Hi, we want to build a self-driving carpet cleaner for hotels and airports. It goes out at night without an operator, sweeps, steams and washes the carpet, and leaves it nearly dry by morning. Night staff are short everywhere, and our customers are asking for it. Plan on 300 a year. I'd like a build cost near €8,000, and no more than €80,000 of tooling in total.

It has to use lifts and corridors, so keep it within 1,100 mm long, 650 wide and 1,150 high, brushes included, and under 170 kg dry. It should sweep at least 480 mm wide and wash 250 m² an hour at 0.2 m/s, with 140 °C steam. Give it room for 27 L of clean water, 22 L of dirty water and 13 L of detergent; the structure must carry 66 kg of liquid. It needs 1.5 hours between charges, 1.2 m/s between jobs, and a 5 % ramp with a start at 0.5 m/s². On the way there, nothing wet may hang lower than 30 mm. At work it must cope with 10 mm changes in floor level. Brushes should be changeable without tipping the machine. One stop button must cut motion, heat and water.

It parks at our existing 24 V dock. The dock's two charging blades meet the back on the centreline, 611 and 648 mm above the floor, and need contact faces of at least 85 x 20 mm. Its water lance comes in 343.5 mm up and 22.5 mm to the robot's left. We have an ordinary machine builder's shop for metalwork, machining and assembly. Local suppliers do castings, forgings, pressings, composites, every common kind of plastics and rubber work, printing, coating and electronics, so choose freely.

---

## What the night shift asks of the machine

Washing 250 m²/h at 0.2 m/s needs 250 / (3,600 × 0.2) = 0.35 m of brush. I take rollers 392 mm long, which give 282 m²/h. Sweeping 480 mm needs something wider.

The hardest load cases are:

- **Ramp:** 226 kg, 10 of them ballast, on 5 % at 0.5 m/s². With 3 % rolling drag that is 226 × (0.49 + 0.5 + 0.29) = 289 N.
- **Tipping back:** starting uphill with the clean tank, dirty tank and boiler full and the detergent used up.
- **Boiler:** 140 °C steam is about 2.6 bar above the air outside. I size for 4 bar.

## Wet work behind the wheels

| Choice | Alternative | Why it loses |
|---|---|---|
| Rollers, steam and suction behind the drive wheels | Ahead of them | The tyres would run over freshly washed carpet |
| Two side brushes reaching past the body | Rollers 480 mm long | Their side plates would stand outside the 496 mm body |
| Deck on parallel links | One hinge at the front pivot | Raising the front roller 50 mm raises the rear one 50 × 265 / 175 = 76 mm, and the tilted deck loads one roller |
| Boiler heated at the dock | Heated from the battery | 8.4 kg × 4.2 × 120 K = 4.2 MJ, or 1.18 kWh: 39 % of the charge |

From the front: side brushes and castor, drive axle at 437 mm, rollers at 620 and 710, steam bar at 770, suction nozzle at about 910. Battery and boiler stand low and forward. The clean and dirty tanks lie side by side on the upper shelf, which keeps the height down.

## Keeping the front on the floor

I estimate the dry centre of mass 40 mm ahead of the axle and 0.5 m up. With both water tanks and the boiler full, the ramp start tips with (150 × 0.5 + 56 × 0.74 + 8 × 0.23) × 0.99 = 117 N·m. Weight rights it with only 79 N·m.

Rear castors would roll on washed carpet, so two small sprung wheels sit 108 mm behind the axle, 1 mm off the floor. Each presses back with about 250 N, which adds 2 × 250 × 0.108 = 54 N·m. The castor rises 402 / 108 × 1 = 3.7 mm before they touch.

That makes 133 N·m, a thin margin. Two steel blocks under the base, together 10 kg and 277 mm ahead of the axle, add 10 × 9.81 × 0.277 = 27 N·m and only 1 to the tipping side: 160 against 118.

## A deck that floats and lifts

Two U-shaped yokes carry the deck level. A self-locking actuator lifts it 50 mm. At work the actuator runs on 15 mm, so its pin hangs free in slotted lugs and the deck's 21 kg rest on the tufts. The deck then follows the floor 15 mm down and 12 up. The nozzle floats on its own arms, 6° down and 10° up.

Each roller has its own motor across the deck. One drives on the left and the other on the right, so each side plate has a drive for one roller and a 92 mm gate for the other. Three screws free the idler plate over a gate, and the roller slides out sideways.

## What turns, and what it takes

| Axis | Needs | Has |
|---|---|---|
| Drive wheels | 289 × 0.075 / 2 = 10.8 N·m starting on the ramp; 6.6 climbing | 10 N·m rated, 25 peak |
| Rollers | 103 N × 0.6 × 0.044 m = 2.7 N·m | 6 N·m rated, 12 peak, 150 rpm through 20:30 teeth |
| Side brushes | about 10 N × 0.5 × 0.097 m = 0.5 N·m | 1.5 N·m rated |
| Lift | 21 × 9.81 = 206 N | 750 N rated |

The side brushes' front tufts hang 13 mm lower when free, so they reach 11 mm below the floor line; with 6 mm they would reach only 4. Filaments a third thinner than for 6 mm keep their push near 10 N. How well such soft tufts sweep has to be tested.

I estimate 980 N on a loaded wheel, which puts 980 N × 34 mm = 33 N·m into its 6 mm axle plate. Where a window and a pivot hole leave 58 mm of metal, that is 96 MPa, or 108 with half the full weight on it; S235 yields at 235. The rated belt pull is 6 / 0.0239 = 251 N. It loads the outer of two 6001 bearings with 251 × 25 / 8 = 784 N, twice that at peak, against some 2.4 kN static; its life with the belt's tension has to be worked out.

## Steam, water and air

The boiler shell is 218 mm inside and 3 mm thick: 0.4 × 218 / 6 = 15 MPa. Its flat ends are 10 mm: 1.24 × 0.4 × (109 / 10)² = 59 MPa as plain discs, where hot 304 yields near 150. Ports and welds still have to be reckoned in. Eight steam jets work 14 mm above the floor, and four water jets wet the rear roller.

The nozzle sucks between two lips and blows warm air behind them. The dirty tank and dust bin stand under the turbine's vacuum, so they have 7 and 6 mm walls against 4 elsewhere. Whether their flat sides bear 0.2 bar without creeping in must be calculated before the moulds are made; ribs would help.

## Pieces for 300 a year

| Pieces | Material | Process, and what it asks |
|---|---|---|
| Frame plates, shelves, yokes | S235 | Laser-cut, bent, welded; threads tapped in the sheet or clinched in |
| Deck, nozzle arms, boiler | Stainless 304 | Laser-cut, bent or rolled, welded |
| Hopper lid | Stainless 430 | Laser-cut and bent; magnetic, so magnets hold the hopper |
| Hood, front and rear shells, end skirts | ABS | Vacuum-formed; tapered walls and round corners |
| Side panels, door, side skirts | ABS | Flat, cut from sheet without a tool |
| Tanks, dust bin | HDPE | Rotationally moulded; even walls, generous radii |
| Brush housings, belt covers | ABS | Injection-moulded in aluminium tools; 1° draft, 2.5 mm wall |
| Pods, camera holders, small mounts | PA12 | Sintered; no tool |
| Nozzle | Aluminium 6063 | Extruded with two chambers, then drilled and milled |
| Ballast blocks | S235 | Sawn from 45 mm plate, drilled |
| Bearing blocks | Aluminium 6061 | Milled from bar |
| Stub shafts | Stainless 303 | Turned from hexagon bar, whose flats drive the roller |

An injection mould for the hood alone could take most of the tooling budget, which settles the large covers.

Bought in are the hub motors, castor, gear motors, actuator, battery, turbine, pumps, valves, sensors, brushes, belts and hoses.

## Power, leads and hoses

The 24 V, 125 Ah battery feeds a main fuse, a contactor and a fuse block. The stop button's two channels go to a safety relay. The relay drops the contactor, takes the torque off the wheels and cuts the rail of pumps and valves. That rail also feeds the inputs of both power relays. At the dock, whose contacts could otherwise feed the heater past the open contactor, the stop thus cuts off the contacts and the heater too, and the charge ends with them. The power relays block both ways, since the charge runs backward through one of them.

Leads and thin hoses to the deck hang in a U under fixed glands. The two 45 mm hoses hang in bows. I estimate 25 to 35 mm of slack in the furthest pose, to be tried on the first machine.

## Building and reaching it again

Weld and coat the frame, then fit ballast, wheels, castor and brush drives. The deck is built on a bench together with its yokes, which are then pinned to the frame. Boiler, shelves, electronics and tanks follow, then battery, dust bin and covers. Side brushes and rollers go in last. A side brush snaps into a groove in its shaft and is pulled off downward by hand. The dust bin, hopper and battery come out through the left door; the hood opens 65° over the tanks.

## Check against the brief

| Target | Verdict |
|---|---|
| 1,100 × 650 × 1,150 mm | Met: about 982 × 582 × 1,040, over tufts, contact bars and lidar |
| 170 kg dry | To be weighed: about 160 kg with the ballast for the ramp, to which the stronger hub motors and their driver will add |
| Sweep 480 mm | Met: about 2 × (193 + 97) = 580 mm where the leaning brushes touch; the front roller sweeps the 192 mm between them |
| 250 m²/h | Met: 282 m²/h before overlap |
| 140 °C steam | To be tested; boiler sized for 4 bar |
| 27, 22 and 13 L | Met: 31, 25 and 15 L |
| 66 kg of liquid | Met at rest: with both tanks full the upper shelf sees 550 × 454 / 8 / (646 × 3² / 6) = 32 MPa, and the axle plates see 108, against 235; jolts, and fatigue at holes and welds, are still to be calculated |
| 1.5 h | To be tested: 3,000 Wh / 2,380 W = 1.3 h with everything at its rating, but at 0.2 m/s the wheels draw far less than their 500 W; for 1.5 h they may draw 120 W, with no reserve for ageing, or the battery must grow |
| 1.2 m/s | Met: 3 rev/s × π × 0.15 = 1.41 m/s |
| 5 % ramp, 0.5 m/s² | To be tested: 79 + 54 + 27 = 160 N·m against 118 with the ballast, where 133 against 117 would be a thin margin; the start uses peak torque |
| 30 mm clear when travelling | Met: 50 − 13 = 37 mm under the drooping nozzle |
| 10 mm level changes | Missed in part: the deck follows 12 mm up and 15 down, and the side brushes reach 11 mm down, but the wheels can't climb a sharp 10 mm step from rest. Each hub motor needs a peak above 1,110 N (half the full weight with ballast) × 37.4 mm = 41.5 N·m, with a driver to match; its room in the 150 mm wheel must be checked, and a grip of 37.4 / 65 = 0.58 on the edge tested. The hopper and deck plates, 10 mm up, and the nozzle's mouth, 5 mm up, would catch that step and need a sloping foot |
| Brushes without tipping | Met for the rollers; to be tested for the side brushes, which snap on because a screw would face the floor. A hub is clear of its housing after 63 − 46 = 17 mm, and has 35 mm under it; how firmly it holds and how easily it pulls off have to be tested |
| Stop button | Met in the circuit, to be tested, also at the dock: there the stop opens the contacts' relay and the heater's as well as the contactor. If the contacts' relay fails shut, the heater still goes off, but only the brush driver holds rollers, side brushes and lift still, so it needs a torque-off input on the safety relay |
| Dock | Met: 99 × 23 mm contacts and the water port at the given places |
| Nearly dry by morning | To be tested: 300 W of warm air dries at most 0.44 kg/h, or 1.6 g/m². Suction must take the rest, or the jets give less water |
| No operator, lifts | To be tested: lidar, cameras and router are drawn; driving software, stopping for people and the link to the lifts aren't worked out yet |
| Cost and tooling | Not costed; formed covers, flat sides and sintered small parts serve it; offers must be set against €8,000 and €80,000 before release |

These points stay open:

- There is little weight on the castor. It must be weighed, and ballast added between the ribs under the base if steering suffers; the blocks have no room to move forward.
- Steam is a light dose. 600 W makes at most 0.8 kg/h, or 3 g/m² at 0.2 m/s. The buyer must say whether that is enough; more takes a larger heater and battery.
- With half the full weight on it, a wheel needs 1,110 N × 24 mm = 27 N·m to climb a sharp 4 mm sill from rest, over the 25 N·m peak, so sills above 3 mm need a ramp until the motors are changed.
- The suction hose has the tightest bend for its diameter and must be wire-reinforced.

Still to be put into the model that follows before its release: hub motors and a driver strong enough for the 10 mm step, the sloping foot of hopper, deck plates and nozzle, and the brush driver's torque-off input.

design.py (build123d, millimetres) builds the pieces and their assembly, and ends with product, the parts list, where each made piece names the folder of its shop programs. Its other words: bodies: what moves as one, the first standing still; joins: how the copies of a body hold; joints: a tree, each at 0 in the pose drawn; stops: copies that meet at the end of a range; loops: pins that close a linkage; couples: gears, screws, belts and cables; rolls: how it runs on the floor; springs: their two ends; cables: drawn only; order: each copy with the way it comes from, and how far; show: about six seconds of the product at work; along: threaded on before the wire is fixed; carries: the load of its use; yearly: how many are made in a year; spec: the ratings, loads, sizes and flows of such a product; drives: what moves each axis; tools: tool points with their payload. Part 1 of 6:

FILE: design.py
"""Self-driving steam carpet cleaning robot.

x runs to the robot's left (the door side), y rearward from its front face, z up from the floor.
Covers, frame plates and tanks are built on that body datum; all other pieces about their own axis or seat.
"""
import math
from functools import cache

from build123d import *


LEFT, RIGHT, BACK, AHEAD, UP, DOWN = (1, 0, 0), (-1, 0, 0), (0, 1, 0), (0, -1, 0), (0, 0, 1), (0, 0, -1)
SIDES = (1, -1)
CUT, KEEP, FLIP = Mode.SUBTRACT, Mode.INTERSECT, Rot(180, 0, 0)
CLEAR = {3: 3.4, 4: 4.5, 5: 5.5, 6: 6.6, 8: 9}  # clearance holes for screws
TAPPING_PILOT = 3.3  # for 4.2 mm screws in plastics
CLINCH_HOLE = {4: 5.4, 5: 6.4}  # for self-clinching nuts
MOULD_WALL, PRINT_WALL, DRAFT = 2.5, 2, 1
G18, G14 = (9.728, 0.907), (13.157, 1.337)  # G1/8 and G1/4 pipe threads: diameter, pitch

# Body in plan, and the lines that run round it
HALF, FRONT, REAR = 248, 2, 928
CROWN_R, FRONT_R, REAR_R = 1800, 85, 62
FRONT_SEAM, REAR_SEAM, GAP = 100, 764, 1
FRONT_TAPER, REAR_TAPER = 4, 3
WALL, PANEL, SKIRT, BEVEL, GLUE_GAP, LEAD_HOLE = 3, 4, 4, 3, 0.2, (5, 8)
HOOD_LINE = [(-40, 790), (545, 886, 1700), (960, 886)]  # y, z, radius of the hood's lower edge
BAND_LINE = [(-40, 318), (643, 405, 400), (960, 327)]  # top of the skirt
HOOD_GAP = 1.5
FRONT_HEM, SIDE_HEM, REAR_HEM, FRONT_LAP = 103, 57, 268, 300  # lower edges
ARCH_Y, ARCH_R, ARCH_FOOT_R, BACKING = 578, 62, 25, 8
CASTOR_NOTCH = (68, 116)

# Hood: y, crown z, crease x, crease z, shoulder x, shoulder z
HOOD_ROWS = [(-20, 799, 248, 782, 260, 774), (40, 828, 243, 812, 254, 802), (100, 856, 231, 844, 248, 821), (165, 883, 218, 875, 248, 835),
             (265, 922, 194, 918, 248, 854), (395, 961, 160, 958, 248, 879), (490, 984, 135, 982, 248, 897), (570, 999, 113, 998, 248, 913),
             (640, 1001, 110, 1000, 248, 920), (710, 993, 135, 992, 248, 915), (780, 971, 168, 969, 248, 908), (850, 948, 178, 944, 247, 901),
             (900, 933, 168, 926, 236, 898), (950, 918, 135, 912, 193, 894)]
HOOD_DRAFT, HOOD_TRUE_Z = 1.2, 845
FACET_Z, FACET_SLOPE = 897, 33  # the rear facet starts at this height and leans forward
POCKET = dict(y=811, width=190, length=98, r=28, floor=925, draft=4, fillet=8)
LIDAR_Y, LIDAR_D, LIDAR_SEAT, PLINTH_TOP, TOP = 643, 56, 982, 1010, 1040
LIDAR_PCD, PLINTH_HOLE = 40, 64
WELL_X, WELL_UP, WELL_D, WELL_DEEP, WELL_FLOOR = 150, 52, 50, 18, 2.5  # wells of stop button and key switch, up the facet
BUTTON_AT, BUTTON_HOLE = (138, 803), 19
HOOD_AXIS, HINGE_X, HINGE_L, HINGE_R, HOOD_SWING = (930.5, 885), 104, 44, 5, 65
STRUT_X, STRUT_FOOT, STRUT_HEAD = 226, (790, 715), (815, 898)
CATCH_Y, CATCH_MAGNET = 84, (12, 3)  # about 12 N, of which the gas springs take 4: a fingertip lifts the nose

# Front and rear faces
SCOOP_W, SCOOP_DEEP, SCOOP_DROP, SCOOP_DRAFT, SCOOP_R, BLEND = 126, 34, 22, 18, 8, 3
FRONT_SCOOP, REAR_SCOOP = (722, 616), (836, 706)  # top and foot of the camera recesses
LEVEL_CAMERA_Z, CAMERA = 465, (90, 22, 20)  # length, height, depth
CAMERA_PITCH, HOLDER_T, SCOOP_WINDOW = 45, 5, (90, 12)
HOLDER_REACH = 3  # of a camera holder's cheeks past the lens
SONAR_X, SONAR_Z, SONAR_D = 144, 343, 25
FRONT_STRIP, REAR_STRIP, STRIP_W = (226, 385, 700), (226, 449, 754), 10  # x, foot, top
CHANNEL_X, CHANNEL_W, CHANNEL_DEEP, CHANNEL_TOP, CHANNEL_MOUTH = 158, 62, 42, 798, (337, 385)
DRAIN_D, DRAIN_Y, DRAIN_Z, DRAIN_BEND, DRAIN_END = 30, 908, (360, 765), 35, 850
PORT_X, PORT_Z, PORT_Y = (-27, 72), (324, 363), 895
CONTACT_Z, CONTACT, CONTACT_PITCH, CONTACT_THREAD = (648, 611), (99, 23, 10), 60, 6
SLEEVE_HOLE, SLEEVE_FLANGE, SLEEVE_PAD = 6.2, 2, 3
POD_AT, POD_LEAN, POD_L, POD_OUT = (786, 843), 34, 132, 26
POD_CAMERA, POD_SCREWS, POD_LEAD = (88, 18, 10), ((22, 24), (92, 24)), (57, 16)

# Side panels and door
LEFT_SCREWS = [(120, 752), (553, 696), (553, 416), (553, 142), (735, 287)]
RIGHT_SCREWS = [(125, 709), (517, 506), (135, 285), (553, 142), (735, 287)]
REAR_SCREWS, PEEP = [(791, 609), (791, 287)], (754, 609, 8)
RECESS, CUP = (22, 15, 6), (34, 26)  # screw recess: length, height, radius; its cup behind the panel
DOOR_Y, DOOR_TOP, DOOR_R, DOOR_GAP, DOOR_SWING = 519, 685, 45, 1.5, 105
DOOR_AXIS_X, DOOR_HINGE_Z, DOOR_HINGE_L = 251.5, (612, 417, 113), 28
LATCH_Y, LATCH_Z, LATCH, KEY_Z, LATCH_STUDS = 147, 447, (26, 118, 3), 416, (447, 492)
SOCKET_AT, SOCKET = (231, 323), (58, 34, 5)
GRILLE_AT, GRILLE_PITCH, GRILLE_HOLE = (406, 345), 6.6, 3.4

# Frame
FRAME_IN, FRAME_OUT, FRAME_END, FRAME_ARCH = 234, 238, 805, 572
KEEL_Y, KEEL_Z = (710, 745, 780), (222, 238)  # the foot of each side that hangs below the rear overhang; its front clears the raised belt cover
BASE_Z, BASE_END, BASE_STEP = (110, 115), 420, 358
RIB_X, RIB, RIB_Y = 79, (15, 25, 1.5), (24, 220)
BALLAST, BALLAST_AT, BALLAST_PITCH, BALLAST_WEB = (140, 104, 45), (160, 160), (104, 70), 15  # two blocks under the base: size, middle, pitch of the screws, and the metal above their heads
AXLE_X, AXLE_PLATE_TOP = (174, 180), 296
BEAM, BEAMS = (30, 2), [(510, 311), (598, 382), (775, 861)]  # square tube, wall; y and z of the three
SHELF_T, SHELF_FLANGE, SHELF_LIP, LOW_SHELF, HIGH_SHELF = 3, 30, 20, 400, 622
SHELF_SCREWS = {LOW_SHELF: (160, 350, 540), HIGH_SHELF: (240, 450, 700)}
SHELF_START, SHELF_END = 104, {LOW_SHELF: 613, HIGH_SHELF: 750}
POST_Y, LUG_Z, RACK_SCREW_Z, BUMPER_Z = 113, (340, 785), (470, 660), (200, 560)
RACK_Y, RACK_Z = 95.5, (408, 802)
TUBE_CORNER, HINGE_PLATE_T, CLIP_T, CAM_T = 1.5, 4, 2, 3  # a tube's corner radius is so many walls
HINGE_SCREW_Y, HINGE_PITCH, DOOR_HINGE_PITCH, DOOR_HINGE_REACH = 911, 24, 16, 10
WHEEL_LEAD, TRUNK_HOLE = (138.5, 380, 20), (-70, 420, 50)
PUSH_BUTTON_AT, SERVICE_WINDOW, FILLER_WINDOW = (460, 345), (125, 510, 591), (205, 660)  # behind the door: y and z; front, rear and top; rear and top
GLAND_X, GLAND_Y, GLAND_Z, GLAND_D, BRACKET = 80, (645, 765), 404, 16, (28, 4)  # where leads and hoses leave the frame for the deck
LOOP_TOP, LOOP_SLANT, LEAD_LOOP, HOSE_LOOP = 365, 20, (40, 30), (50, 50)  # the service loop under each gland: how far it stands out ahead, and its height

# Wheels, castor and side brushes
AXLE_Y, WHEEL_D, WHEEL_W, AXLE_D, AXLE_FLATS, AXLE_L = 437, 150, 54, 16, 13, 16
# Sprung anti-tip wheels. Each holds 250 N on its stop, so the pair resists rearing with 54 N m, and it gives way by 18 mm on a sill or at the foot of a ramp
TIP_Y, TIP_WHEEL, TIP_CLEAR, TIP_PIN = 545, (50, 15), 1, (8, 16)
TIP_Z = TIP_CLEAR + TIP_WHEEL[0] / 2
TIP_PIVOT, TIP_STOP, TIP_SWING, TIP_ARM_T, TIP_TAB = (468, 42), 35, 13, 6, (30, 66)  # the tab's width and top
TIP_ARM_X, TIP_SPRING_AT, TIP_SPRING = AXLE_X[0] - 0.5, (147, 541), dict(wire=3.2, outer=28, active_coils=8, free_length=88, fitted_length=58)
SPRING_SEAT_T, SPRING_PEG, SPRING_BRACKET_T = 2, 8, 5
SPRING_Z = (TIP_TAB[1] + SPRING_SEAT_T, TIP_TAB[1] + SPRING_SEAT_T + TIP_SPRING["fitted_length"])
CASTOR_Y, CASTOR_D, CASTOR_TRAIL, CASTOR_HOLES = 35, 75, 24, (70, 44)
BRUSH_X, BRUSH_Y, BRUSH_D, TUFTS, BRUSH_SEAT, BRUSH_DROP = 193, 51, 196, 72, 70, 58.5
BRUSH_HOUSING, BRUSH_TILT = (104, 46, 94), 6  # diameter, foot, top; it leans forward, so that only the front tufts sweep
BRUSH_EAR, WEDGE_TOP = [(-14, 28), (14, 28), (0, 40)], 45
BRUSH_MOTOR = dict(d=36, gear=43, can=57, shaft=8, flat=7, out=20, boss=22, pcd=28, thread=3)
BRUSH_GROOVE = (12, 7.2, 1.6)  # holds the brush on its shaft: distance from the motor's face, diameter, width

# Roller deck
DECK_IN, DECK_OUT, DECK_FOOT, DECK_TOP, DECK_T, DECK_Y, TOWER = 209, 213, 10, 118, 2, (566, 823), (606, 737, 221)
MOTOR_Y, ROLLER_OFF, ROLLER_D, ROLLER_L, ROLLER_Z, ROLLER_ROWS = 665, 45, 88, 392, 44, 12
BELT_PITCH, BELT_TEETH, BELT_W, BELT_C, PULLEY_TEETH = 5, 78, 15, 132.26, (30, 20)  # HTD 5M
BELT_LEAN = math.degrees(math.asin(ROLLER_OFF / BELT_C))
MOTOR_Z = ROLLER_Z + BELT_C * math.cos(math.radians(BELT_LEAN))
ROLLER_MOTOR = dict(d=72, gear=62, can=108, shaft=10, flat=9, out=33, boss=30, pcd=50, thread=5)
PULLEY_GAP, PULLEY_L, PULLEY_HUB, TAKE_UP = 3, 28, 8, 2  # the motor slides so far each way to tension its belt
COVER_R, COVER_DEEP, COVER_POSTS, COVER_SINK = (36, 35), 34, (33, 73), 8
BLOCK, BLOCK_R, BLOCK_T, BLOCK_PITCH, SPIGOT, BEARING = 46, 4, 12, 34, 34, (12, 28, 8)  # bearing blocks for 6001, stainless, with two contact seals
SEAT_D, STUB_D = BEARING[1] + 0.02, BEARING[0] + 0.01  # H7 with retaining compound, and m5
SPIGOT_D, LEAD_IN, SEAT_Z, SHOULDER_D, CAP_BOSS, CAP_SINK = SPIGOT - 0.2, 0.5, (4, 6, 8), 25, (16, 3), (8, 6)
STUB_HEX, STUB_IN, STUB_COLLAR, STUB_FLAT, END_FLOAT, DRIVE_SPIGOT = 17, 14, 15, 11, 3, 6
ROLLER_GATE, IDLER_PLATE, IDLER_FIXINGS = ROLLER_D + 4, (-64, -39, 49, 63), [(-54, -10), (-27, 52), (16, 52)]  # about the roller's axis, toward the other roller and up
FLAP_L, FLAP_OFF, FLAP_Z, FLAP_T, FLAP_PITCH, FLAP_SCREW_Z = 100, 10, (1, 20), 2, 80, 16
SPRAY_AT, STEAM_AT, SPRAY_BAR, BAR_L, BAR_END_T, RISER = (748, 103), (770, 44), (20, 1.5), 396, 2, (12, 1.5)  # y and z of the water bar and of the steam bar
JETS, JET_PITCH, STEAM_JETS, STEAM_PITCH, INLET_X = 4, 100, 8, 50, (66, -91)
RISER_L = DECK_TOP - DECK_T - STEAM_AT[1] - SPRAY_BAR[0] / 2
BOSS, BOSS_HOLE, JET_BORE, STEAM_BORE = (15, 8), 8, 0.5, 0.4
BAFFLE_Y, PLATE_HOLE = 784, (765, 106, 5)
RINSE_AT, RINSE = (127, 724), (25, 1.5, 30)
HOPPER_X, HOPPER_Y, HOPPER_Z, HOPPER_T, HOPPER_LIP = 130, (426, 560), (10, 103), 1, 9
HOPPER_POST_X, HOPPER_ROD, APRON_Z, POST_L, POST_NOSE = 123, (8, 16), 80, 85, (30, 40)  # the rod's diameter and bend radius; the nose's angle and length
HOPPER_MAGNET, HOPPER_MAGNET_AT, LID_FLANGE, HOPPER_PULL = (20, 5), (35, 92), (120, 82), 203
HANDLE_X, HANDLE_Y, HANDLE_Z = (110, 228), (348, 322), 52

# Deck lift
# At 0 the rollers touch the floor. At work the actuator runs on by DROP: the deck's 21 kg lie on the tufts, and it follows the floor 15 mm down and 12 mm up.
LIFT, DROP, PIVOT_Y, PIVOT_Z, LINK_Y, ROD_D = 50, 15, 445, (185, 255), 115, 12
ROD_HOLE, ROD_END, ROD_WASHER = ROD_D + 0.03, AXLE_X[1] + 0.5, (6.4, 18, 1.6)  # each pair of holes is reamed in line after welding
LINK_L, LINK_TILT = math.hypot(LINK_Y, LIFT / 2), math.degrees(math.atan2(LIFT / 2, LINK_Y))
YOKE_T, YOKE_W, YOKE_WEB, YOKE_OUT, BUSH = 4, 26, 27, 172, (14, 20, 9)
EYE_W, LUG_T, LUG_PIN, RAM_PIN, RAM_HOLE, DECK_FLOAT = 20, 4, (40, 16), 8, 8.2, DROP + 12
RAM_Y = BEAMS[1][0]
RAM_Z = (DECK_TOP + LUG_PIN[0], BEAMS[1][1] - BEAM[0] / 2 - LUG_PIN[1])

# Suction nozzle
NOZZLE_X, NOZZLE_Y, NOZZLE_Z, NOZZLE_T, TAPPED_WALL, END_T = 244, (878, 937), (39, 97), 3, 6, 3
THROAT_Y, MOUTH_Y, MOUTH_Z, MOUTH_W, LIP_L = (900, 927), (904, 922), (5, 13, 24), 5, 488  # the mouth is wide enough for the grooves of the lips
MOUTH_FLOOR, MOUTH_SLOTS, MOUTH_BRIDGE = 2, 4, 4  # bridges between the slots keep the mouth open
LIP_OFF, LIP_HEAD, LIP_NECK, LIP_PLAY = 5.7, (3.2, 2.5), 9, 0.1
BLOW_Y, BLOW_D, BLOW_HOLES, BLOW_PITCH, PARTITION = 931, 6, 29, 16, 4  # warm air leaves behind the lips
END_PIN, END_PIN_AT, END_INSET, END_THREAD, LIP_T = (8, 23), (911, 66), 4.5, 9, 1.5
FLUSH_AT = (sum(THROAT_Y) / 2, 29)  # a screw in each end plate shuts the hole through which the throat is flushed
FLOAT_AT, FLOAT_ARM, FLOAT, FLOAT_PIN, ARM_T, ARM_Z, ARM_SCREWS = (794, 76), 24, (-6, 10), 5, 4, (42, 88), (234, (55, 76))
PIPE_D, PIPE_BORE, PIPE_PITCH, PIPE_Z, PIPE_RISER = 45, 38, 62, 199, (802, 262)
SUCTION_Z, ELBOW_R, SUCTION_RUN, SUCTION_BEND, SUCTION_RISER = 66, 21, 152, 38, (730, 200)
FLANGE_T, SPIGOT_L, SPIGOT_WALL, CLIP_AT = 4, 22, 2, 16

# Tanks, boiler and air
TANK_WALL, WASTE_WALL, BIN_WALL, TANK_R, NECK_H = 4, 7, 6, 12, 22  # waste tank and dust bin bear the turbine's vacuum
TANK_Y, TANK_TOP, TANK_KNEE, STRAP_Y, STRAP_Z = (110, 744), (830, 900), 460, 590, 842
CLEAN_X, WASTE_X, NECK_D, NECK_Y = (-227, -2), (2, 227), 90, 660  # 31 l of clean water, 25 l of waste water
FLUTE_R, FLUTE_DEEP, FLUTE_Y = 40, 6, (250, 390, 530)
SOAP_X, SOAP_Y, SOAP_TOP, SOAP_SLANT, SOAP_NECK = (-228, 228), (110, 324), 604, 74, (165, 50)  # 15 l up to the lip of its neck, which leans toward the door
CLIP_X, CLIP_SCREWS = (-145, -85), [(-130, 340), (-100, 340)]
BIN_X, BIN_Y, BIN_TOP, BIN_HATCH, BIN_NECK = (30, 214), (SOAP_Y[1] + 0.5, 506), 588, (420, 497), 120
BIN_BRACKET_X, BIN_BRACKET_T, BIN_SEAL, BIN_GAP, BIN_STUB = (124, 196), 3, (38, 60, 6), 4, (40, 1.5, 37)
TURBINE_AT = (427.5, 500)
TURBINE_FEET, FOOT_T, EXHAUST, BUFFER = [(8, -80), (8, 80), (-120, -52), (-120, 52)], 2.5, (-25, 48, 95), 15
BARB_HOLE, DRAIN_HOLE, DUCT_HOLE, DUCT, DUCT_Z, DUCT_RISE, DUCT_REACH = 16, 36, 48, (40, 35), 812, 56, 56
DUCT_TURN = (45, 0)  # the inlet's elbow leans to the right, into the bow of the suction hose
TAIL, TAIL_HOSE, TAIL_GRIP = (6.5, 4.5), (8, 6), 11  # outside and bore of a tail and of its hose, and how far that is pushed on
PRESSURE_RUN = (-40, 505, 510)  # x, y and z along which the spray pump's hose runs
CLEAN_PORTS, DRAIN_PORTS, DUCT_X = [(-200, 655), (-160, 655), (-90, 655)], [(-130, 700), (105, 690)], (82, 172)
CLEAN_SWITCH, WASTE_SWITCH, SOAP_SWITCH, SOAP_PORT, BIN_INLET = (-100, 670), (127, 824), (-30, 430), (-160, 430), (160, 520)
TOP_SWITCH, OVERFLOW_AT, OVERFLOW_Z = (-60, 700), (-188, 708), 872  # the switch ends the filling at z = 860
BOILER_AT, BOILER_Y, BOILER_D, BOILER_T, BOILER_END, FOOT_PITCH, LEG_W, PAD_T = (-114, 255), (80, 408), 224, 3, 10, 36, 56, 3
FOOT_THREAD, JACKET_T, SEAL_T = 14, 6, 2
HEATER_THREAD, HEATER_DROP = (32, 1.5), -45
FRONT_PORTS = dict(level=(45, 40), cutout=(-45, 30), feed=(65, -20), drain=(0, -90))
REAR_PORTS = dict(steam=(0, 90), relief=(38, 84), pressure=(-38, 84))  # all 25 mm or more above the hot water
BLOW_DOWN, SHIELD_X, SHIELD_Y, SHIELD_T = (25, 22, 12), 15, (120, 362), 1  # the valve's outlet: out and down, and its hole in the base
BATTERY_X, BATTERY_Y, BATTERY_TOP = (26, 232), (130, 358), 364
BATTERY_FEET = [(x, y) for x in (40, 200) for y in (160, 320)]
BOARD, BOARD_R, BOARD_AT, STANDOFF = (160, 100, 1.6), 3, (140, 730), 8
BOARD_HOLES = [(s * x, k * y) for x, y in ((75, 45), (25, 13)) for s in SIDES for k in SIDES]
# Units with two fixing ears: length, width, height, and where they stand
RACK_UNITS = {"Computer": ((130, 110, 38), [(-140, 730)]), "Traction driver": ((146, 96, 31), [(-140, 580)]), "Router": ((96, 62, 24), [(-160, 460)]),
              "Brush driver": ((110, 74, 28), [(135, 615)]), "Power relay": ((50, 44, 24), [(105, 505), (185, 505)]), "Fuse block": ((160, 40, 30), [(0, 440)]),
              "Safety relay": ((76, 36, 26), [(0, 774)])}
BASE_UNITS = {"Contactor": ((46, 46, 62), [(120, 85, 0)]), "Main fuse": ((60, 28, 30), [(30, 85, 0)])}
SHELF_UNITS = {"Water pump": ((150, 56, 60), [(-200, 430, 90), (135, 555, 180)]), "Dosing pump": ((52, 50, 62), [(-180, 555, 0)]),
               "Water valve": ((34, 28, 56), [(-100, 575, 0), (0, 575, 0)])}
EAR, PUMP_HEAD, PUMP_TAIL, VALVE_TAIL = 7, 55, (10, 14), (24, 12)  # tails: off the middle, and up
SOCKETS = {"Computer": (9, 10), "Traction driver": (7, 20), "Brush driver": (8, 10), "Power relay": (4, 10), "Router": (3, 20), "Fuse block": (8, 20), "Safety relay": (7, 10)}  # count, pitch
PLUG_X, PLUG_PITCH, PLUG_Y, SAFE_PLUG = -50, 10, 40, (-48, -14)  # two rows of plugs on the control board, and the one for the safety relay's contact


def tan(degrees):
    return math.tan(math.radians(degrees))


def toward(degrees, length=1.0):
    return length * math.cos(math.radians(degrees)), length * math.sin(math.radians(degrees))


def seat(at, out, x=None):
    """The place of a part whose z axis points out of the face that it sits on."""
    return Location(Plane(at, x_dir=x, z_dir=out))


def block(x, y, z, mode=Mode.ADD):
    with Locations((sum(x) / 2, sum(y) / 2, sum(z) / 2)):
        Box(abs(x[1] - x[0]), abs(y[1] - y[0]), abs(z[1] - z[0]), mode=mode)


def rods(starts, way, d, length, mode=Mode.ADD):
    with Locations(*[seat(at, way) for at in starts]):
        Cylinder(d / 2, length, align=(Align.CENTER, Align.CENTER, Align.MIN), mode=mode)


def holes(starts, way, d, depth):
    rods(starts, way, d, depth, CUT)


def outline(plane, corners):
    """A sketch through corners (u, v) or (u, v, radius)."""
    if sum(a[0] * b[1] - a[1] * b[0] for a, b in zip(corners, corners[1:] + corners[:1])) < 0:
        corners = corners[::-1]
    with BuildSketch(plane) as sketch:
        Polygon(*[c[:2] for c in corners], align=None)
        for u, v, r in [c for c in corners if len(c) > 2]:
            fillet(sketch.vertices().sort_by_distance((u, v, 0))[0], r)
    return sketch.sketch


def window(plane, u, v, r):
    """A sketch of a rectangle from u[0] to u[1] and v[0] to v[1], with round corners."""
    with BuildSketch(plane) as sketch:
        with Locations((sum(u) / 2, sum(v) / 2)):
            if 2 * r < min(abs(u[1] - u[0]), abs(v[1] - v[0])):
                RectangleRounded(abs(u[1] - u[0]), abs(v[1] - v[0]), r)
            else:
                wide, high = abs(u[1] - u[0]), abs(v[1] - v[0])
                SlotOverall(max(wide, high), min(wide, high), rotation=90 * (high > wide))
    return sketch.sketch


def disc(plane, d, bore=0):
    with BuildSketch(plane) as sketch:
        Circle(d / 2)
        if bore:
            Circle(bore / 2, mode=CUT)
    return sketch.sketch


def about(middle, size):
    return middle - size / 2, middle + size / 2


def folded(plane, line, t, r):
    """The section of a sheet that is bent at right angles along line; the metal lies to the line's left."""
    ways = [(Vector(b) - Vector(a)).normalized() for a, b in zip(line, line[1:])]
    near, far = [], []
    for k, point in enumerate(line):
        beside = ways[max(k - 1, 0):k + 1]
        other = Vector(point) + sum((Vector(-w.Y, w.X) * t for w in beside), Vector())
        inside = len(beside) > 1 and beside[0].cross(beside[1]).Z > 0
        near.append((*point, r + t * inside) if len(beside) > 1 else point)
        far.append((other.X, other.Y, r + t * (not inside)) if len(beside) > 1 else (other.X, other.Y))
    return outline(plane, near + far[::-1])


def turned(corners, mode=Mode.ADD):
    """Revolves corners (radius, z) about z."""
    revolve(outline(Plane.XZ, corners), Axis.Z, mode=mode)


def hexagon(flats, z, mode=Mode.ADD):
    with BuildSketch(Plane.XY.offset(z[0])) as sketch:
        RegularPolygon(flats / 2, 6, major_radius=False)
    extrude(sketch.sketch, z[1] - z[0], mode=mode)


def flatted_bore(d, flat, z, length):
    """A sliding fit for a shaft with one flat, which looks along x."""
    with BuildSketch(level(z)) as bore:
        Circle(d / 2 + 0.02)
        with Locations((flat - d / 2 + 0.02, 0)):
            Rectangle(d, d, align=(Align.MIN, Align.CENTER), mode=CUT)
    extrude(bore.sketch, length, mode=CUT)


def across(x):
    """The plane at x, with y and z as its axes."""
    return Plane.YZ.offset(x)


def facing(y):
    """The plane at y, with x and z as its axes; it looks ahead."""
    return Plane.XZ.offset(-y)


def level(z):
    return Plane.XY.offset(z)


def both_sides(half):
    """Corners on the left, and their mirror images in the opposite order."""
    return half + [(-c[0], *c[1:]) for c in half[::-1]]


def ring(d, count, start=45):
    return [toward(start + 360 * k / count, d / 2) for k in range(count)]


def four(pitch_x, pitch_y):
    return [(a * pitch_x / 2, b * pitch_y / 2) for a in SIDES for b in SIDES]


def drills(places, d, depth, start=0):
    """Holes under seats, as screws go in."""
    with Locations(*[place * Pos(0, 0, -start) * FLIP for place in places]):
        Cylinder(d / 2, depth, align=(Align.CENTER, Align.CENTER, Align.MIN), mode=CUT)


# ---------------------------------------------------------------- the skin

@cache
def plan(out=0):
    """The body in plan: a crowned front, straight sides, and ends that taper to leave their tools."""
    front, rear = HALF - (FRONT_SEAM + 20) * tan(FRONT_TAPER), HALF - (REAR - REAR_SEAM) * tan(REAR_TAPER)
    half = [(front, -20), (HALF, FRONT_SEAM), (HALF, REAR_SEAM), (rear, REAR, REAR_R)]
    with BuildSketch() as sketch:
        add(outline(Plane.XY, both_sides(half)))
        with Locations((0, FRONT + CROWN_R)):
            Circle(CROWN_R, mode=KEEP)
        fillet([v for v in sketch.vertices() if v.Y < FRONT_SEAM / 2 and abs(v.X) > HALF / 2], FRONT_R)
        if out:
            offset(amount=out, kind=Kind.INTERSECTION)
    return sketch.sketch


def below(line, shift=0):
    """All that lies under a line of the side view."""
    corners = [(c[0], c[1] + shift, *c[2:]) for c in line] + [(line[-1][0], 0), (line[0][0], 0)]
    return extrude(outline(Plane.YZ, corners), 2 * HALF, both=True, mode=Mode.PRIVATE)


def on_body(x, z, end):
    """The place on the front (AHEAD) or rear (BACK) face at x and z, looking out."""
    edge = min(plan().edges(), key=lambda e: e.distance_to(Edge.make_line((x, 465, 0), (x, 465 + 600 * end[1], 0))))
    point = edge.closest_points(Edge.make_line((x, 465, 0), (x, 465 + 600 * end[1], 0)))[0]
    out = edge.tangent_at(point).cross(Vector(UP))
    return seat((point.X, point.Y, z), out * math.copysign(1, out.dot(Vector(end))), UP)


def blend(part, cutter, radius):
    """Rounds the rim that a recess leaves in a wall."""
    fillet([e for e in part.edges(Select.NEW) if cutter.distance_to(e @ 0.5) < 0.01], radius)


FACET = Plane((0, REAR, FACET_Z), x_dir=LEFT, z_dir=(0, *toward(90 - FACET_SLOPE)))
WELLS = [Location(FACET) * Pos(s * WELL_X, -WELL_UP) for s in SIDES]


@cache
def hood_body(wall=0):
    """The hood as a solid, or the room inside it: a crowned top, a facet on each side and one behind, and a pocket."""
    crowns, flanks, foot, wide = [], [], 770, HALF + 30
    for k, (y, top, crease_x, crease_z, edge_x, edge_z) in enumerate(HOOD_ROWS):
        a, b = HOOD_ROWS[max(k - 1, 0)], HOOD_ROWS[min(k + 1, len(HOOD_ROWS) - 1)]
        drop = wall * math.hypot(1, (b[1] - a[1]) / (b[0] - a[0]))
        rim = top - (top - crease_z) * (wide / crease_x) ** 2 - drop
        with BuildSketch(facing(y)) as crown:
            with BuildLine():
                ThreePointArc((-wide, rim), (0, top - drop), (wide, rim))
                Polyline((wide, rim), (wide, foot - 70), (-wide, foot - 70), (-wide, rim))
            make_face()
        crowns.append(crown.sketch)
        fall = (crease_z - edge_z) / (edge_x - crease_x)
        rise = (b[3] + b[5] - a[3] - a[5] + fall * (b[2] + b[4] - a[2] - a[4])) / 2 / (b[0] - a[0])
        drop = wall * math.hypot(1, fall, rise)
        half = [(edge_x + 20, foot - 80), (edge_x + 20, edge_z - 20 * fall - drop), (crease_x - 25, crease_z + 25 * fall - drop)]
        flanks.append(outline(facing(y), both_sides(half)))
    with BuildPart() as pocket:
        grow = wall - (955 - POCKET["floor"] + wall) * tan(POCKET["draft"])
        extrude(window(level(POCKET["floor"] - wall), about(0, POCKET["width"] + 2 * grow), about(POCKET["y"], POCKET["length"] + 2 * grow), POCKET["r"] + grow), 80, taper=-POCKET["draft"])
        fillet(pocket.edges().group_by(Axis.Z)[0], POCKET["fillet"] + wall)
    with BuildPart() as hood:
        extrude(level(foot) * plan((HOOD_TRUE_Z - foot) * tan(HOOD_DRAFT) - wall), TOP - foot, taper=HOOD_DRAFT)
        loft(crowns, mode=KEEP)
        loft(flanks, mode=KEEP)
        split(bisect_by=FACET.offset(-wall), keep=Keep.BOTTOM)
        add(pocket.part, mode=CUT)
        blend(hood, pocket.part, BLEND + WALL - wall)
    return hood.part


@cache
def button_seat():
    point, out = max(hood_body().find_intersection_points(Axis((*BUTTON_AT, TOP), DOWN)), key=lambda hit: hit[0].Z)
    return seat(point, out)


def hinge_windows():
    return [window(facing(REAR + 10), about(s * HINGE_X, HINGE_L + 6), about(HOOD_AXIS[1], 2 * HINGE_R + 2), 3) for s in SIDES]


def hinge_notches():
    for sketch in hinge_windows():
        extrude(sketch, 20, mode=CUT)


def make_hood():
    with BuildPart() as hood:
        add(hood_body())
        add(hood_body(WALL), mode=CUT)
        add(below(HOOD_LINE), mode=CUT)
        hinge_notches()
        holes([(0, LIDAR_Y, TOP)], DOWN, PLINTH_HOLE, 60)
        with Locations(*WELLS):
            Cylinder(WELL_D / 2, 20, mode=CUT)
        with Locations(button_seat()):
            Cylinder(BUTTON_HOLE / 2, 16, mode=CUT)
    return hood.part


def scoop(top, foot, wall):
    """A camera recess in a face at y = 0 that looks ahead: a ceiling that holds the camera, and a ramp that runs out below."""
    knee = (SCOOP_DEEP, top - SCOOP_DROP)
    with BuildPart() as body:
        extrude(outline(Plane.YZ, [(-SCOOP_DEEP / 2, top + SCOOP_DROP / 2), knee, (-SCOOP_DEEP / 2, foot - (knee[1] - foot) / 2)]), SCOOP_W, both=True)
        wide, narrow = SCOOP_W / 2 + SCOOP_DEEP * tan(SCOOP_DRAFT), SCOOP_W / 2 - 2 * SCOOP_DEEP * tan(SCOOP_DRAFT)
        extrude(outline(Plane.XY, [(-wide, -SCOOP_DEEP), (wide, -SCOOP_DEEP), (narrow, 2 * SCOOP_DEEP), (-narrow, 2 * SCOOP_DEEP)]), TOP, mode=KEEP)
        fillet([e for e in body.edges() if e.center().Y > 0], SCOOP_R)
        if wall:
            offset(amount=wall)
    return body.part


def channel(x, wall):
    """A drain hose's channel in the rear face."""
    with BuildPart() as body:
        wide = CHANNEL_W + 2 * wall + 20 * tan(5)
        extrude(window(facing(REAR + 10), about(x, wide), (CHANNEL_MOUTH[0] + 8 - wall, CHANNEL_TOP + wall), wide / 2 - 8), CHANNEL_DEEP + 10 + wall, taper=5)
        fillet(body.edges().group_by(Axis.Y)[0], 14 + wall)
    return body.part


@cache
def front_body(wall=0):
    with BuildPart() as body:
        extrude(level(FRONT_LAP - 20) * plan(-wall), 560)
        split(bisect_by=facing(FRONT_SEAM), keep=Keep.TOP)
        add(recess := scoop(*FRONT_SCOOP, wall).moved(Pos(0, FRONT)), mode=CUT)
        blend(body, recess, BLEND + WALL - wall)
    return body.part


@cache
def rear_body(wall=0):
    with BuildPart() as body:
        extrude(level(REAR_HEM - 20) * plan(-wall), 660)
        split(bisect_by=facing(REAR_SEAM), keep=Keep.BOTTOM)
        for recess in [scoop(*REAR_SCOOP, wall).moved(Pos(0, REAR) * Rot(0, 0, 180)), *[channel(s * CHANNEL_X, wall) for s in SIDES]]:
            add(recess, mode=CUT)
            blend(body, recess, BLEND + WALL - wall)
    return body.part


def scoop_window_z(scoop_z):
    return scoop_z[0] - SCOOP_DROP * 0.48


def strip_lead(strip, s):
    return s * strip[0], strip[1] + 15


def front_windows():
    return [window(facing(50), about(0, CAMERA[0] + 1), about(LEVEL_CAMERA_Z, CAMERA[1] + 1), 99),
            window(facing(50), about(0, SCOOP_WINDOW[0]), about(scoop_window_z(FRONT_SCOOP), SCOOP_WINDOW[1]), 99)]


def make_front_shell():
    with BuildPart() as shell:
        add(front_body())
        add(front_body(WALL), mode=CUT)
        add(below(HOOD_LINE, -HOOD_GAP), mode=KEEP)
        block(about(0, 600), (0, FRONT_SEAM - GAP / 2), (FRONT_LAP, TOP), KEEP)
        for sketch in front_windows():
            extrude(sketch, 60, mode=CUT)
        with Locations(*SONARS):
            Cylinder(SONAR_D / 2, 16, mode=CUT)
        with Locations(*[on_body(*strip_lead(FRONT_STRIP, s), AHEAD) for s in SIDES]):
            Cylinder(LEAD_HOLE[0] / 2, 12, mode=CUT)  # leads of the light strips
    return shell.part


def recess_window(y, z):
    return window(Plane.YZ, about(y, RECESS[0]), about(z, RECESS[1]), RECESS[2])


def recesses(places):
    for y, z in places:
        extrude(recess_window(y, z), 2 * HALF, both=True, mode=CUT)


def pod_frame(s):
    """x runs down the pod, y to its back and z out of the side wall (into it on the right)."""
    down = toward(POD_LEAN - 90)
    return Plane((s * HALF, *POD_AT), x_dir=(0, *down), z_dir=LEFT)


def pod_point(s, along, back, out=0):
    return pod_frame(s).from_local_coords((along, back, s * out))


def pod_fixings(s):
    """The places of a pod's screws on the inside of the rear shell, which tapers."""
    out = Vector(s * toward(REAR_TAPER)[0], toward(REAR_TAPER)[1], 0)
    spots = [pod_point(s, *at) for at in POD_SCREWS]
    return [seat(spot - Vector(s * (spot.Y - REAR_SEAM) * tan(REAR_TAPER), 0, 0) - out * WALL, -out) for spot in spots]


def rear_windows():
    """The camera's slot, the water port, and the mouths of the two channels."""
    inner = facing(REAR - 60)
    return [window(inner, about(0, SCOOP_WINDOW[0]), about(scoop_window_z(REAR_SCOOP), SCOOP_WINDOW[1]), 99), window(inner, PORT_X, PORT_Z, 8),
            *[window(inner, about(s * CHANNEL_X, CHANNEL_W + 6), CHANNEL_MOUTH, 7) for s in SIDES]]


def make_rear_shell():
    with BuildPart() as shell:
        add(rear_body())
        add(rear_body(WALL), mode=CUT)
        block(about(0, 600), (REAR_SEAM + GAP / 2, REAR + 1), (REAR_HEM + 2, HOOD_LINE[-1][1] - HOOD_GAP), KEEP)
        hinge_notches()
        for sketch in rear_windows():
            extrude(sketch, -70, mode=CUT)
        for s in SIDES:
            drills(pod_fixings(s), CLEAR[4], WALL + 2, -1)
            holes([pod_point(s, *POD_LEAD, 5)], (-s, 0, 0), LEAD_HOLE[1], 25)
        recesses(REAR_SCREWS)
        holes([(s * CONTACT_PITCH / 2, REAR + 1, z) for s in SIDES for z in CONTACT_Z], AHEAD, SLEEVE_HOLE, 8)
        with Locations(*[on_body(*strip_lead(REAR_STRIP, s), BACK) for s in SIDES]):
            Cylinder(LEAD_HOLE[0] / 2, 12, mode=CUT)  # leads of the light strips
    return shell.part


def skirt_band(y, hem, line):
    """The skirt round one end of the body; its bevelled top edge follows a straight of the side view."""
    (y0, z0, *_), (y1, z1, *_) = line
    slope = Plane((0, y0, z0), x_dir=LEFT, z_dir=(0, z0 - z1, y1 - y0))
    cut = lambda out, rise: Pos(0, 0, rise) * section(extrude(plan(out), TOP, mode=Mode.PRIVATE), slope, mode=Mode.PRIVATE)
    with BuildPart() as skirt:
        extrude(level(hem) * plan(SKIRT), 400)
        block(about(0, 600), y, (hem, TOP), KEEP)
        loft([cut(SKIRT + 1, -400), cut(SKIRT + 1, -BEVEL - 1), cut(SKIRT - BEVEL, 0)], ruled=True, mode=KEEP)
        extrude(level(hem) * plan(GLUE_GAP), 400, mode=CUT)
    return skirt.part


def castor_notch():
    return window(facing(30), about(0, 2 * CASTOR_NOTCH[0]), (FRONT_HEM - 6, CASTOR_NOTCH[1]), 5)


def make_front_skirt():
    with BuildPart() as skirt:
        add(skirt_band((-10, FRONT_SEAM - GAP / 2), FRONT_HEM, BAND_LINE[:2]))
        extrude(castor_notch(), 40, mode=CUT)
    return skirt.part


def make_rear_skirt():
    with BuildPart() as skirt:
        add(skirt_band((REAR_SEAM + GAP / 2, REAR + 10), REAR_HEM, BAND_LINE[1:]))
        extrude(rear_windows()[1], -70, mode=CUT)
        recesses(REAR_SCREWS[1:])
    return skirt.part


def side_plate(x, thick, line, drop, inset, start):
    """A flat side cover under a line, with the arch over the roller deck; inset keeps a panel's edge behind its skirt."""
    end = REAR_SEAM - GAP / 2
    with BuildPart() as plate:
        extrude(outline(across(x), [(start, SIDE_HEM + inset), (ARCH_Y - inset, SIDE_HEM + inset, ARCH_FOOT_R - inset), (ARCH_Y - inset, REAR_HEM + inset, ARCH_R + inset),
                                    (end, REAR_HEM + inset), (end, TOP), (start, TOP)]), thick)
        add(below(line, -drop), mode=KEEP)
    return plate.part


@cache
def skirt_plate():
    with BuildPart() as plate:
        add(side_plate(HALF, SKIRT, BAND_LINE, 0, 0, FRONT_SEAM + GAP / 2))
        outside = plate.faces().sort_by(Axis.X)[-1]
        chamfer([e for e in outside.edges() if min(v.Z for v in e.vertices()) > FRONT_LAP], BEVEL)
    return plate.part


@cache
def panel_plate():
    return side_plate(HALF - PANEL, PANEL, HOOD_LINE, HOOD_GAP, BACKING, FRONT_SEAM + GAP / 2)


def door_shape(grow, mode):
    """Cuts the door out of a side cover, or keeps only the door, and clears the hinge knuckles."""
    extrude(outline(across(HALF - 10), [(0, 0), (DOOR_Y + grow, 0), (DOOR_Y + grow, DOOR_TOP + grow, DOOR_R + grow), (0, DOOR_TOP + grow)]), 20, mode=mode)
    for z in DOOR_HINGE_Z:
        block(about(HALF, 20), (DOOR_Y - 5.5, DOOR_Y + 3.5), about(z, DOOR_HINGE_L + 1), CUT)


def make_left_panel():
    with BuildPart() as panel:
        add(panel_plate())
        door_shape(DOOR_GAP / 2, CUT)
        recesses(LEFT_SCREWS)
        holes([(HALF, *PEEP[:2])], RIGHT, PEEP[2], PANEL)
    return panel.part


def make_right_panel():
    with BuildPart() as panel:
        add(panel_plate().mirror(Plane.YZ))
        recesses(RIGHT_SCREWS)
        holes([(-HALF, *PEEP[:2])], LEFT, PEEP[2], PANEL)
    return panel.part


def make_left_skirt():
    with BuildPart() as skirt:
        add(skirt_plate())
        door_shape(DOOR_GAP / 2, CUT)
        recesses(LEFT_SCREWS[3:])
    return skirt.part


def make_right_skirt():
    with BuildPart() as skirt:
        add(skirt_plate().mirror(Plane.YZ))
        recesses(RIGHT_SCREWS[2:])
    return skirt.part


def socket_opening():
    extrude(window(across(HALF - 10), about(SOCKET_AT[0], SOCKET[0]), about(SOCKET_AT[1], SOCKET[1]), SOCKET[2]), 20, mode=CUT)


def make_door():
    with BuildPart() as door:
        add(panel_plate())
        door_shape(-DOOR_GAP / 2, KEEP)
        socket_opening()
        holes([(HALF, LATCH_Y, KEY_Z)], RIGHT, 19, PANEL)
        holes([(HALF, LATCH_Y, z) for z in LATCH_STUDS], RIGHT, CLEAR[4], PANEL)
        holes([(HALF, *GRILLE_AT)], RIGHT, 42, PANEL)
    return door.part


def make_door_skirt():
    with BuildPart() as skirt:
        add(skirt_plate())
        door_shape(-DOOR_GAP / 2, KEEP)
        socket_opening()
        grid = [(i + j / 2, j * math.sqrt(3) / 2) for i in range(-3, 4) for j in range(-3, 4) if abs(i + j) <= 3]
        holes([(HALF, GRILLE_AT[0] + u * GRILLE_PITCH, GRILLE_AT[1] + v * GRILLE_PITCH) for u, v in grid], LEFT, GRILLE_HOLE, SKIRT)
    return skirt.part

@cache
def screw_cup(rear):
    """Bonded behind a screw recess; stands on the frame with x along the robot. The rear shell's is a wedge."""
    high = HALF - PANEL - FRAME_OUT
    with BuildPart() as cup:
        extrude(window(Plane.XY, about(0, CUP[0]), about(0, CUP[1]), 8), high + 3 * rear)
        if rear:
            high = HALF - WALL / toward(REAR_TAPER)[0] - FRAME_OUT - (REAR_SCREWS[0][0] - REAR_SEAM) * tan(REAR_TAPER)
            split(bisect_by=Plane((0, 0, high), z_dir=(tan(REAR_TAPER), 0, 1)), keep=Keep.BOTTOM)
        extrude(window(level(2.5), about(0, RECESS[0]), about(0, RECESS[1]), RECESS[2]), 10, mode=CUT)
        holes([(0, 0, 0)], UP, CLEAR[4], 3)
    return cup.part


@cache
def make_screw_cup():
    return screw_cup(rear=False)


@cache
def make_rear_cup():
    return screw_cup(rear=True)


@cache
def make_shell_lug():
    """Bonded inside the front shell."""
    high = HALF - PANEL - FRAME_OUT
    with BuildPart() as lug:
        block((FRONT_SEAM - POST_Y - 28, 12), about(0, 28), (0, high))
        block((FRONT_SEAM - POST_Y - 28, FRONT_SEAM - POST_Y - 1), about(0, 28), (0, high + 4))
        add(front_body(WALL).fuse(Solid.make_box(100, 40, 60, Plane((HALF - PANEL - 100, FRONT_SEAM - 2, LUG_Z[0] - 30)))).moved(SHELL_LUGS[0].inverse()), mode=KEEP)
        with Locations((0, 0, high)):
            CounterSinkHole(CLEAR[4] / 2, SUNK_HEAD[4][0] / 2, high, 90)
    return lug.part


def pod_window(s):
    """The middle of a pod's camera face, looking forward and down."""
    frame = pod_frame(s)
    return seat(pod_point(s, POD_L / 2, 5, POD_OUT / 2), frame.y_dir * -POD_OUT + Vector(10 * s, 0, 0), frame.x_dir)


def pod_body(wall):
    """A pod as a solid that reaches into the side wall, or the room inside it."""
    def section(at, rise):
        corners = [(-10 + wall, -POD_OUT), (10 * rise / POD_OUT + wall, rise - wall, 2), (22 - wall / 2, rise - wall, 5 - wall), (54 - 1.2 * wall, -POD_OUT)]
        return outline(Plane(pod_point(1, at, 0), x_dir=pod_frame(1).y_dir, z_dir=pod_frame(1).x_dir), corners)

    return loft([section(-16 + wall, 3), section(wall, POD_OUT), section(POD_L - wall, POD_OUT)], ruled=True, mode=Mode.PRIVATE)


@cache
def make_left_pod():
    """A shell with a cradle for its camera, and two bosses for the screws from inside the rear shell."""
    length, high, deep = POD_CAMERA
    seat_of = lambda grow: window(Plane(pod_window(1)), about(0, length + grow), about(0, high + grow), 99)
    with BuildPart(mode=Mode.PRIVATE) as room:
        add(pod_body(PRINT_WALL))
        extrude(seat_of(3.4), -deep - 1.5, mode=CUT)
        drills(pod_fixings(1), 9, 40)
    with BuildPart() as pod:
        add(pod_body(0))
        add(room.part, mode=CUT)
        add(rear_body(), mode=CUT)
        extrude(seat_of(0.4), -deep, mode=CUT)
        drills(pod_fixings(1), TAPPING_PILOT, 15)
        holes([pod_point(1, *POD_LEAD, -12)], LEFT, LEAD_HOLE[1], 26)
    return pod.part


def make_right_pod():
    return make_left_pod().mirror(Plane.YZ)


def make_lidar_plinth():
    """A hollow collar that is bonded on the hood's crown, with a well for the lidar and a barrel over its plug."""
    t, r, well = PRINT_WALL, LIDAR_D / 2 + 0.2, PLINTH_HOLE / 2 - 0.5
    with BuildPart() as plinth:
        turned([(0, 985), (69, 985), (66, 1000), (57, 1006), (56, PLINTH_TOP, 3), (0, PLINTH_TOP)])
        with BuildPart(mode=Mode.PRIVATE) as barrel:
            rods([(0, 45, 992)], BACK, 26, 72)
            fillet(barrel.edges().group_by(Axis.Y)[-1], 3)
            block(about(0, 16), (45, 108), (970, 992))
        add(barrel.part)
        turned([(well + 3, 980), (69 - 1.5 * t, 980), (66 - 1.5 * t, 1000 - t / 2), (57 - t, 1006 - t), (56 - t, PLINTH_TOP - t), (well + 3, PLINTH_TOP - t)], CUT)
        rods([(0, 44, 992)], BACK, 26 - 2 * t, 73 - t, CUT)
        add(hood_body().moved(Pos(0, -LIDAR_Y)), mode=CUT)
        rods([(0, 0, LIDAR_SEAT - 4)], UP, 2 * well, PLINTH_TOP - LIDAR_SEAT + 4)
        turned([(0, LIDAR_SEAT), (r, LIDAR_SEAT), (r, PLINTH_TOP - 0.6), (r + 0.6, PLINTH_TOP), (0, PLINTH_TOP)], CUT)
        holes([(*at, LIDAR_SEAT) for at in ring(LIDAR_PCD, 3, 90)], DOWN, CLEAR[3], 4)
        holes([(0, 0, LIDAR_SEAT)], DOWN, 14, 4)
    return plinth.part


@cache
def make_button_well():
    r = WELL_D / 2
    with BuildPart() as well:
        turned([(11.15, -WELL_DEEP), (r - 2, -WELL_DEEP), (r - 2, 1), (r + 2, 1), (r + 2, 0), (r - 0.2, 0), (r - 0.2, -WELL_DEEP - WELL_FLOOR, 1), (11.15, -WELL_DEEP - WELL_FLOOR)])  # 22.3 mm panel hole
    return well.part


@cache
def make_hinge_block():
    """Bonded under the hood's rear facet, on the hinge axis.."""
    with BuildPart() as piece:
        block(about(0, HINGE_PITCH + 14), (-49, -9), (HINGE_R, 50))
        split(bisect_by=Plane(Pos(0, -HOOD_AXIS[0], -HOOD_AXIS[1]) * Location(FACET.offset(-WALL))), keep=Keep.BOTTOM)
        holes([(s * HINGE_PITCH / 2, -38, HINGE_R) for s in SIDES], UP, TAPPING_PILOT, 13)
    return piece.part


@cache
def make_left_strut_bracket():
    """Bonded under the hood."""
    with BuildPart() as bracket:
        y, z = STRUT_HEAD
        extrude(outline(across(STRUT_X - 11), [(y - 7, z - 9, 6), (y + 7, z - 9, 6), (y + 22, z + 14), (y + 22, 980), (y - 22, 980), (y - 22, z + 14)]), 6)
        block((STRUT_X - 36, STRUT_X + 2), about(y, 44), (z + 14, 980))
        add(hood_body(WALL), mode=KEEP)
        holes([(STRUT_X - 11, *STRUT_HEAD)], LEFT, CLEAR[5], 6)
    return bracket.part


def make_right_strut_bracket():
    return make_left_strut_bracket().mirror(Plane.YZ)


def make_catch_block():
    """Bonded under the hood's nose."""
    with BuildPart() as catch:
        extrude(window(level(RACK_Z[1]), about(0, 44), about(CATCH_Y, 26), 8), 70)
        add(hood_body(WALL), mode=KEEP)
        holes([(0, CATCH_Y, RACK_Z[1])], UP, CATCH_MAGNET[0] + 0.2, CATCH_MAGNET[1])
    return catch.part


def scoop_camera(scoop_z, end):
    """The place of a camera just behind the ceiling of its recess."""
    y, slope = FRONT if end == AHEAD else REAR, math.hypot(SCOOP_DEEP, SCOOP_DROP)
    out = Vector(0, end[1] * SCOOP_DROP / slope, -SCOOP_DEEP / slope)
    return seat(Vector(0, y - end[1] * SCOOP_DEEP * 0.55, scoop_z[0] - SCOOP_DROP * 0.55) - out * (WALL + 0.3), out, LEFT)


def camera_holder(place, room):
    """A bridge behind a camera."""
    length, high, deep = CAMERA
    with BuildPart() as holder:
        extrude(window(Plane.XZ, about(0, length + 26), (-deep - HOLDER_T, HOLDER_REACH), 5), high / 2 + 1, both=True)
        extrude(window(Plane.XZ, about(0, length + 6), (-deep, 30), 2.5), high, both=True, mode=CUT)
        add(room.moved(place.inverse()), mode=KEEP)
        holes([(s * CAMERA_PITCH / 2, 0, -deep) for s in SIDES], DOWN, CLEAR[3], HOLDER_T)
        holes([(0, 0, -deep)], DOWN, 12, HOLDER_T)
    return holder.part


def make_level_camera_holder():
    return camera_holder(CAMERAS[0], front_body(WALL))


def make_front_camera_holder():
    return camera_holder(CAMERAS[1], front_body(WALL))


def make_rear_camera_holder():
    return camera_holder(CAMERAS[2], rear_body(WALL))


@cache
def make_contact_plinth():
    with BuildPart() as plinth:
        extrude(window(Plane.XY, about(0, CONTACT[0] + 7), about(0, CONTACT[1] + 7), 99), 9, taper=8)
        extrude(window(level(3), about(0, CONTACT[0] + 0.4), about(0, CONTACT[1] + 0.4), 99), 8, mode=CUT)
        holes([(s * CONTACT_PITCH / 2, 0, 0) for s in SIDES], UP, SLEEVE_HOLE, 3)
    return plinth.part


@cache
def make_contact_bar():
    with BuildPart() as bar:
        extrude(window(Plane.XY, about(0, CONTACT[0]), about(0, CONTACT[1]), 99), CONTACT[2])
        holes([(s * CONTACT_PITCH / 2, 0, 0) for s in SIDES], UP, 4, CONTACT_THREAD)
        holes([(s * CONTACT_PITCH / 2, 0, 0) for s in SIDES], UP, 3.3, CONTACT_THREAD + 2)
    return bar.part


@cache
def make_contact_sleeve():
    """Carries the charging current from the cable's lug to the bar, with no plastic in the clamp.."""
    end = -WALL - 3 - SLEEVE_PAD
    with BuildPart() as sleeve:
        turned([(2.1, end), (3, end), (3, 0), (6, 0), (6, SLEEVE_FLANGE), (2.1, SLEEVE_FLANGE)])
    return sleeve.part


@cache
def make_contact_pad():
    """A foam ring of 4.5 mm, as squeezed."""
    with BuildPart() as pad:
        extrude(disc(Plane.XY, 12, SLEEVE_HOLE), -SLEEVE_PAD)
    return pad.part


@cache
def make_hose_plug():
    """Stays in the drain hose until that has been taken out of its holder and aimed."""
    with BuildPart() as plug:
        turned([(0, -20), (11, -20), (12.4, -17), (12.4, 0), (13, 0), (13, 12), (15, 12), (15, 16, 1.5), (0, 16)])
        holes([(0, 0, -20)], UP, 18, 28)
    return plug.part


@cache
def make_hose_holder():
    """Bonded to the channel's floor."""
    with BuildPart() as holder:
        rods([(0, 0, 4)], UP, 34, 8)
        block(about(0, 20), (REAR - CHANNEL_DEEP - DRAIN_Y, 0), (4, 12))
        holes([(0, 0, 4)], UP, 26.1, 8)
        extrude(outline(level(4), both_sides([(12.2, 0), (12.2, 5.5), (18, 9), (18, 18)])), 8, mode=CUT)
    return holder.part


def make_port_box():
    """Bonded behind the opening for the dock's water lance."""
    with BuildPart() as box:
        extrude(window(facing(REAR - WALL), (PORT_X[0] - 6, PORT_X[1] + 6), (PORT_Z[0] - 6, PORT_Z[1] + 6), 14), 3)
        extrude(window(facing(REAR - WALL), (PORT_X[0] - 2.5, PORT_X[1] + 2.5), (PORT_Z[0] - 2.5, PORT_Z[1] + 2.5), 10.5), REAR - WALL - PORT_Y + 4)
        extrude(window(facing(REAR - WALL), PORT_X, PORT_Z, 8), REAR - WALL - PORT_Y, mode=CUT)
        holes([(sum(PORT_X) / 2, PORT_Y, sum(PORT_Z) / 2)], AHEAD, 16.3, 4)
    return box.part


# ---------------------------------------------------------------- the frame

def spots(places):
    return [place.position for place in places]


def make_base():
    z, thick = BASE_Z[0], BASE_Z[1] - BASE_Z[0]
    with BuildPart() as base:
        extrude(level(z) * plan(-2), thick)
        block(about(0, 600), (-10, FRONT_SEAM - 4), BASE_Z, KEEP)
        extrude(outline(level(z), both_sides([(CASTOR_NOTCH[0] - 2, -3, 3), (CASTOR_NOTCH[0] - 2, FRONT_SEAM - 4), (FRAME_OUT + 5, FRONT_SEAM - 4),
                                              (FRAME_OUT + 5, BASE_STEP, 3), (AXLE_X[0], BASE_STEP), (AXLE_X[0], BASE_END)])), thick)
        for places, d in ((CASTOR_SCREWS, CLEAR[6]), (BOILER_SCREWS, CLEAR[5]), (BATTERY_SCREWS, CLEAR[8]), (BASE_SCREWS + SHIELD_SCREWS, 4), (BALLAST_SCREWS, 5), ([BLOW_DOWN_OUTLET], BLOW_DOWN[2])):
            holes([(p.X, p.Y, z) for p in spots(places)], UP, d, thick)
        for places, d in ((EAR_SCREWS, CLEAR[5]), (BRUSHES, BRUSH_MOTOR["d"] + 3)):
            holes([(p.X, p.Y + (p.Z - sum(BASE_Z) / 2) * tan(BRUSH_TILT), z) for p in spots(places)], UP, d, thick)
        holes([(s * WHEEL_LEAD[0], WHEEL_LEAD[1], z) for s in SIDES], UP, WHEEL_LEAD[2], thick)
    return base.part


def box_tube(plane, w, h, wall, length):
    with BuildPart() as tube:
        extrude(window(plane, about(0, w), about(0, h), TUBE_CORNER * wall), length / 2, both=True)
        extrude(window(plane, about(0, w - 2 * wall), about(0, h - 2 * wall), (TUBE_CORNER - 1) * wall), length / 2, both=True, mode=CUT)
    return tube.part


@cache
def make_rib():
    return box_tube(Plane.XZ, *RIB, RIB_Y[1] - RIB_Y[0])


@cache
def make_ballast():
    """Hangs under the base from z = 0. On the left a battery screw is reached through the wide hole."""
    long, wide, high = BALLAST
    with BuildPart() as ballast:
        extrude(window(level(0), about(0, long), about(0, wide), 5), -high)
        holes([(*at, 0) for at in four(*BALLAST_PITCH)], DOWN, CLEAR[5], high)
        holes([(*at, -BALLAST_WEB) for at in four(*BALLAST_PITCH)], DOWN, 10, high)
        holes([(BATTERY_FEET[2][0] - BALLAST_AT[0], BATTERY_FEET[2][1] - BALLAST_AT[1], 0)], DOWN, 16, high)
    return ballast.part


@cache
def make_beam():
    return box_tube(Plane.YZ, BEAM[0], *BEAM, 2 * FRAME_IN)


@cache
def make_axle_plate():
    """Carries a hub motor, the arm of an anti-tip wheel, and the front pivots of the deck's lift."""
    thick, axle_z, (y, z) = AXLE_X[1] - AXLE_X[0], WHEEL_D / 2, TIP_PIVOT
    with BuildPart() as plate:
        extrude(outline(Plane.YZ, [(BASE_STEP, 100, 5), (AXLE_Y - 22, axle_z - 24, 15), (y - 12, z - 14, 10), (y + TIP_STOP + 12, z - 14, 10), (530, 90, 20), (530, AXLE_PLATE_TOP, 3),
                                   (490, AXLE_PLATE_TOP), (425, 275, 10), (425, 150, 10), (BASE_STEP, 150, 5)]), thick)
        with BuildSketch(Plane.YZ):
            with Locations((AXLE_Y, axle_z)):
                Circle(AXLE_D / 2 + 0.15)
                Rectangle(2 * AXLE_D, AXLE_FLATS + 0.2, mode=KEEP)
        extrude(amount=thick, mode=CUT)
        holes([(0, PIVOT_Y, at) for at in PIVOT_Z], LEFT, ROD_HOLE, thick)
        holes([(0, y + reach, z) for reach in (0, TIP_STOP)], LEFT, 6, thick)
        extrude(window(Plane.YZ, (470, 505), (165, 270), 12), thick, mode=CUT)
    return plate.part


@cache
def make_spring_bracket():
    """Welded to the left or right axle plate at x = 0; the upper seat of an anti-tip spring hangs in its hole."""
    x, y = TIP_SPRING_AT[0] - AXLE_X[0], TIP_SPRING_AT[1]
    with BuildPart() as bracket:
        extrude(outline(level(-SPRING_BRACKET_T / 2), [(0, y - 55), (0, y - 13), (x + 15, y - 6, 5), (x + 15, y + 15, 12), (x - 15, y + 15, 12), (x - 15, y - 25, 20)]), SPRING_BRACKET_T)
        holes([(x, y, -SPRING_BRACKET_T / 2)], UP, SPRING_PEG + 0.3, SPRING_BRACKET_T)
    return bracket.part
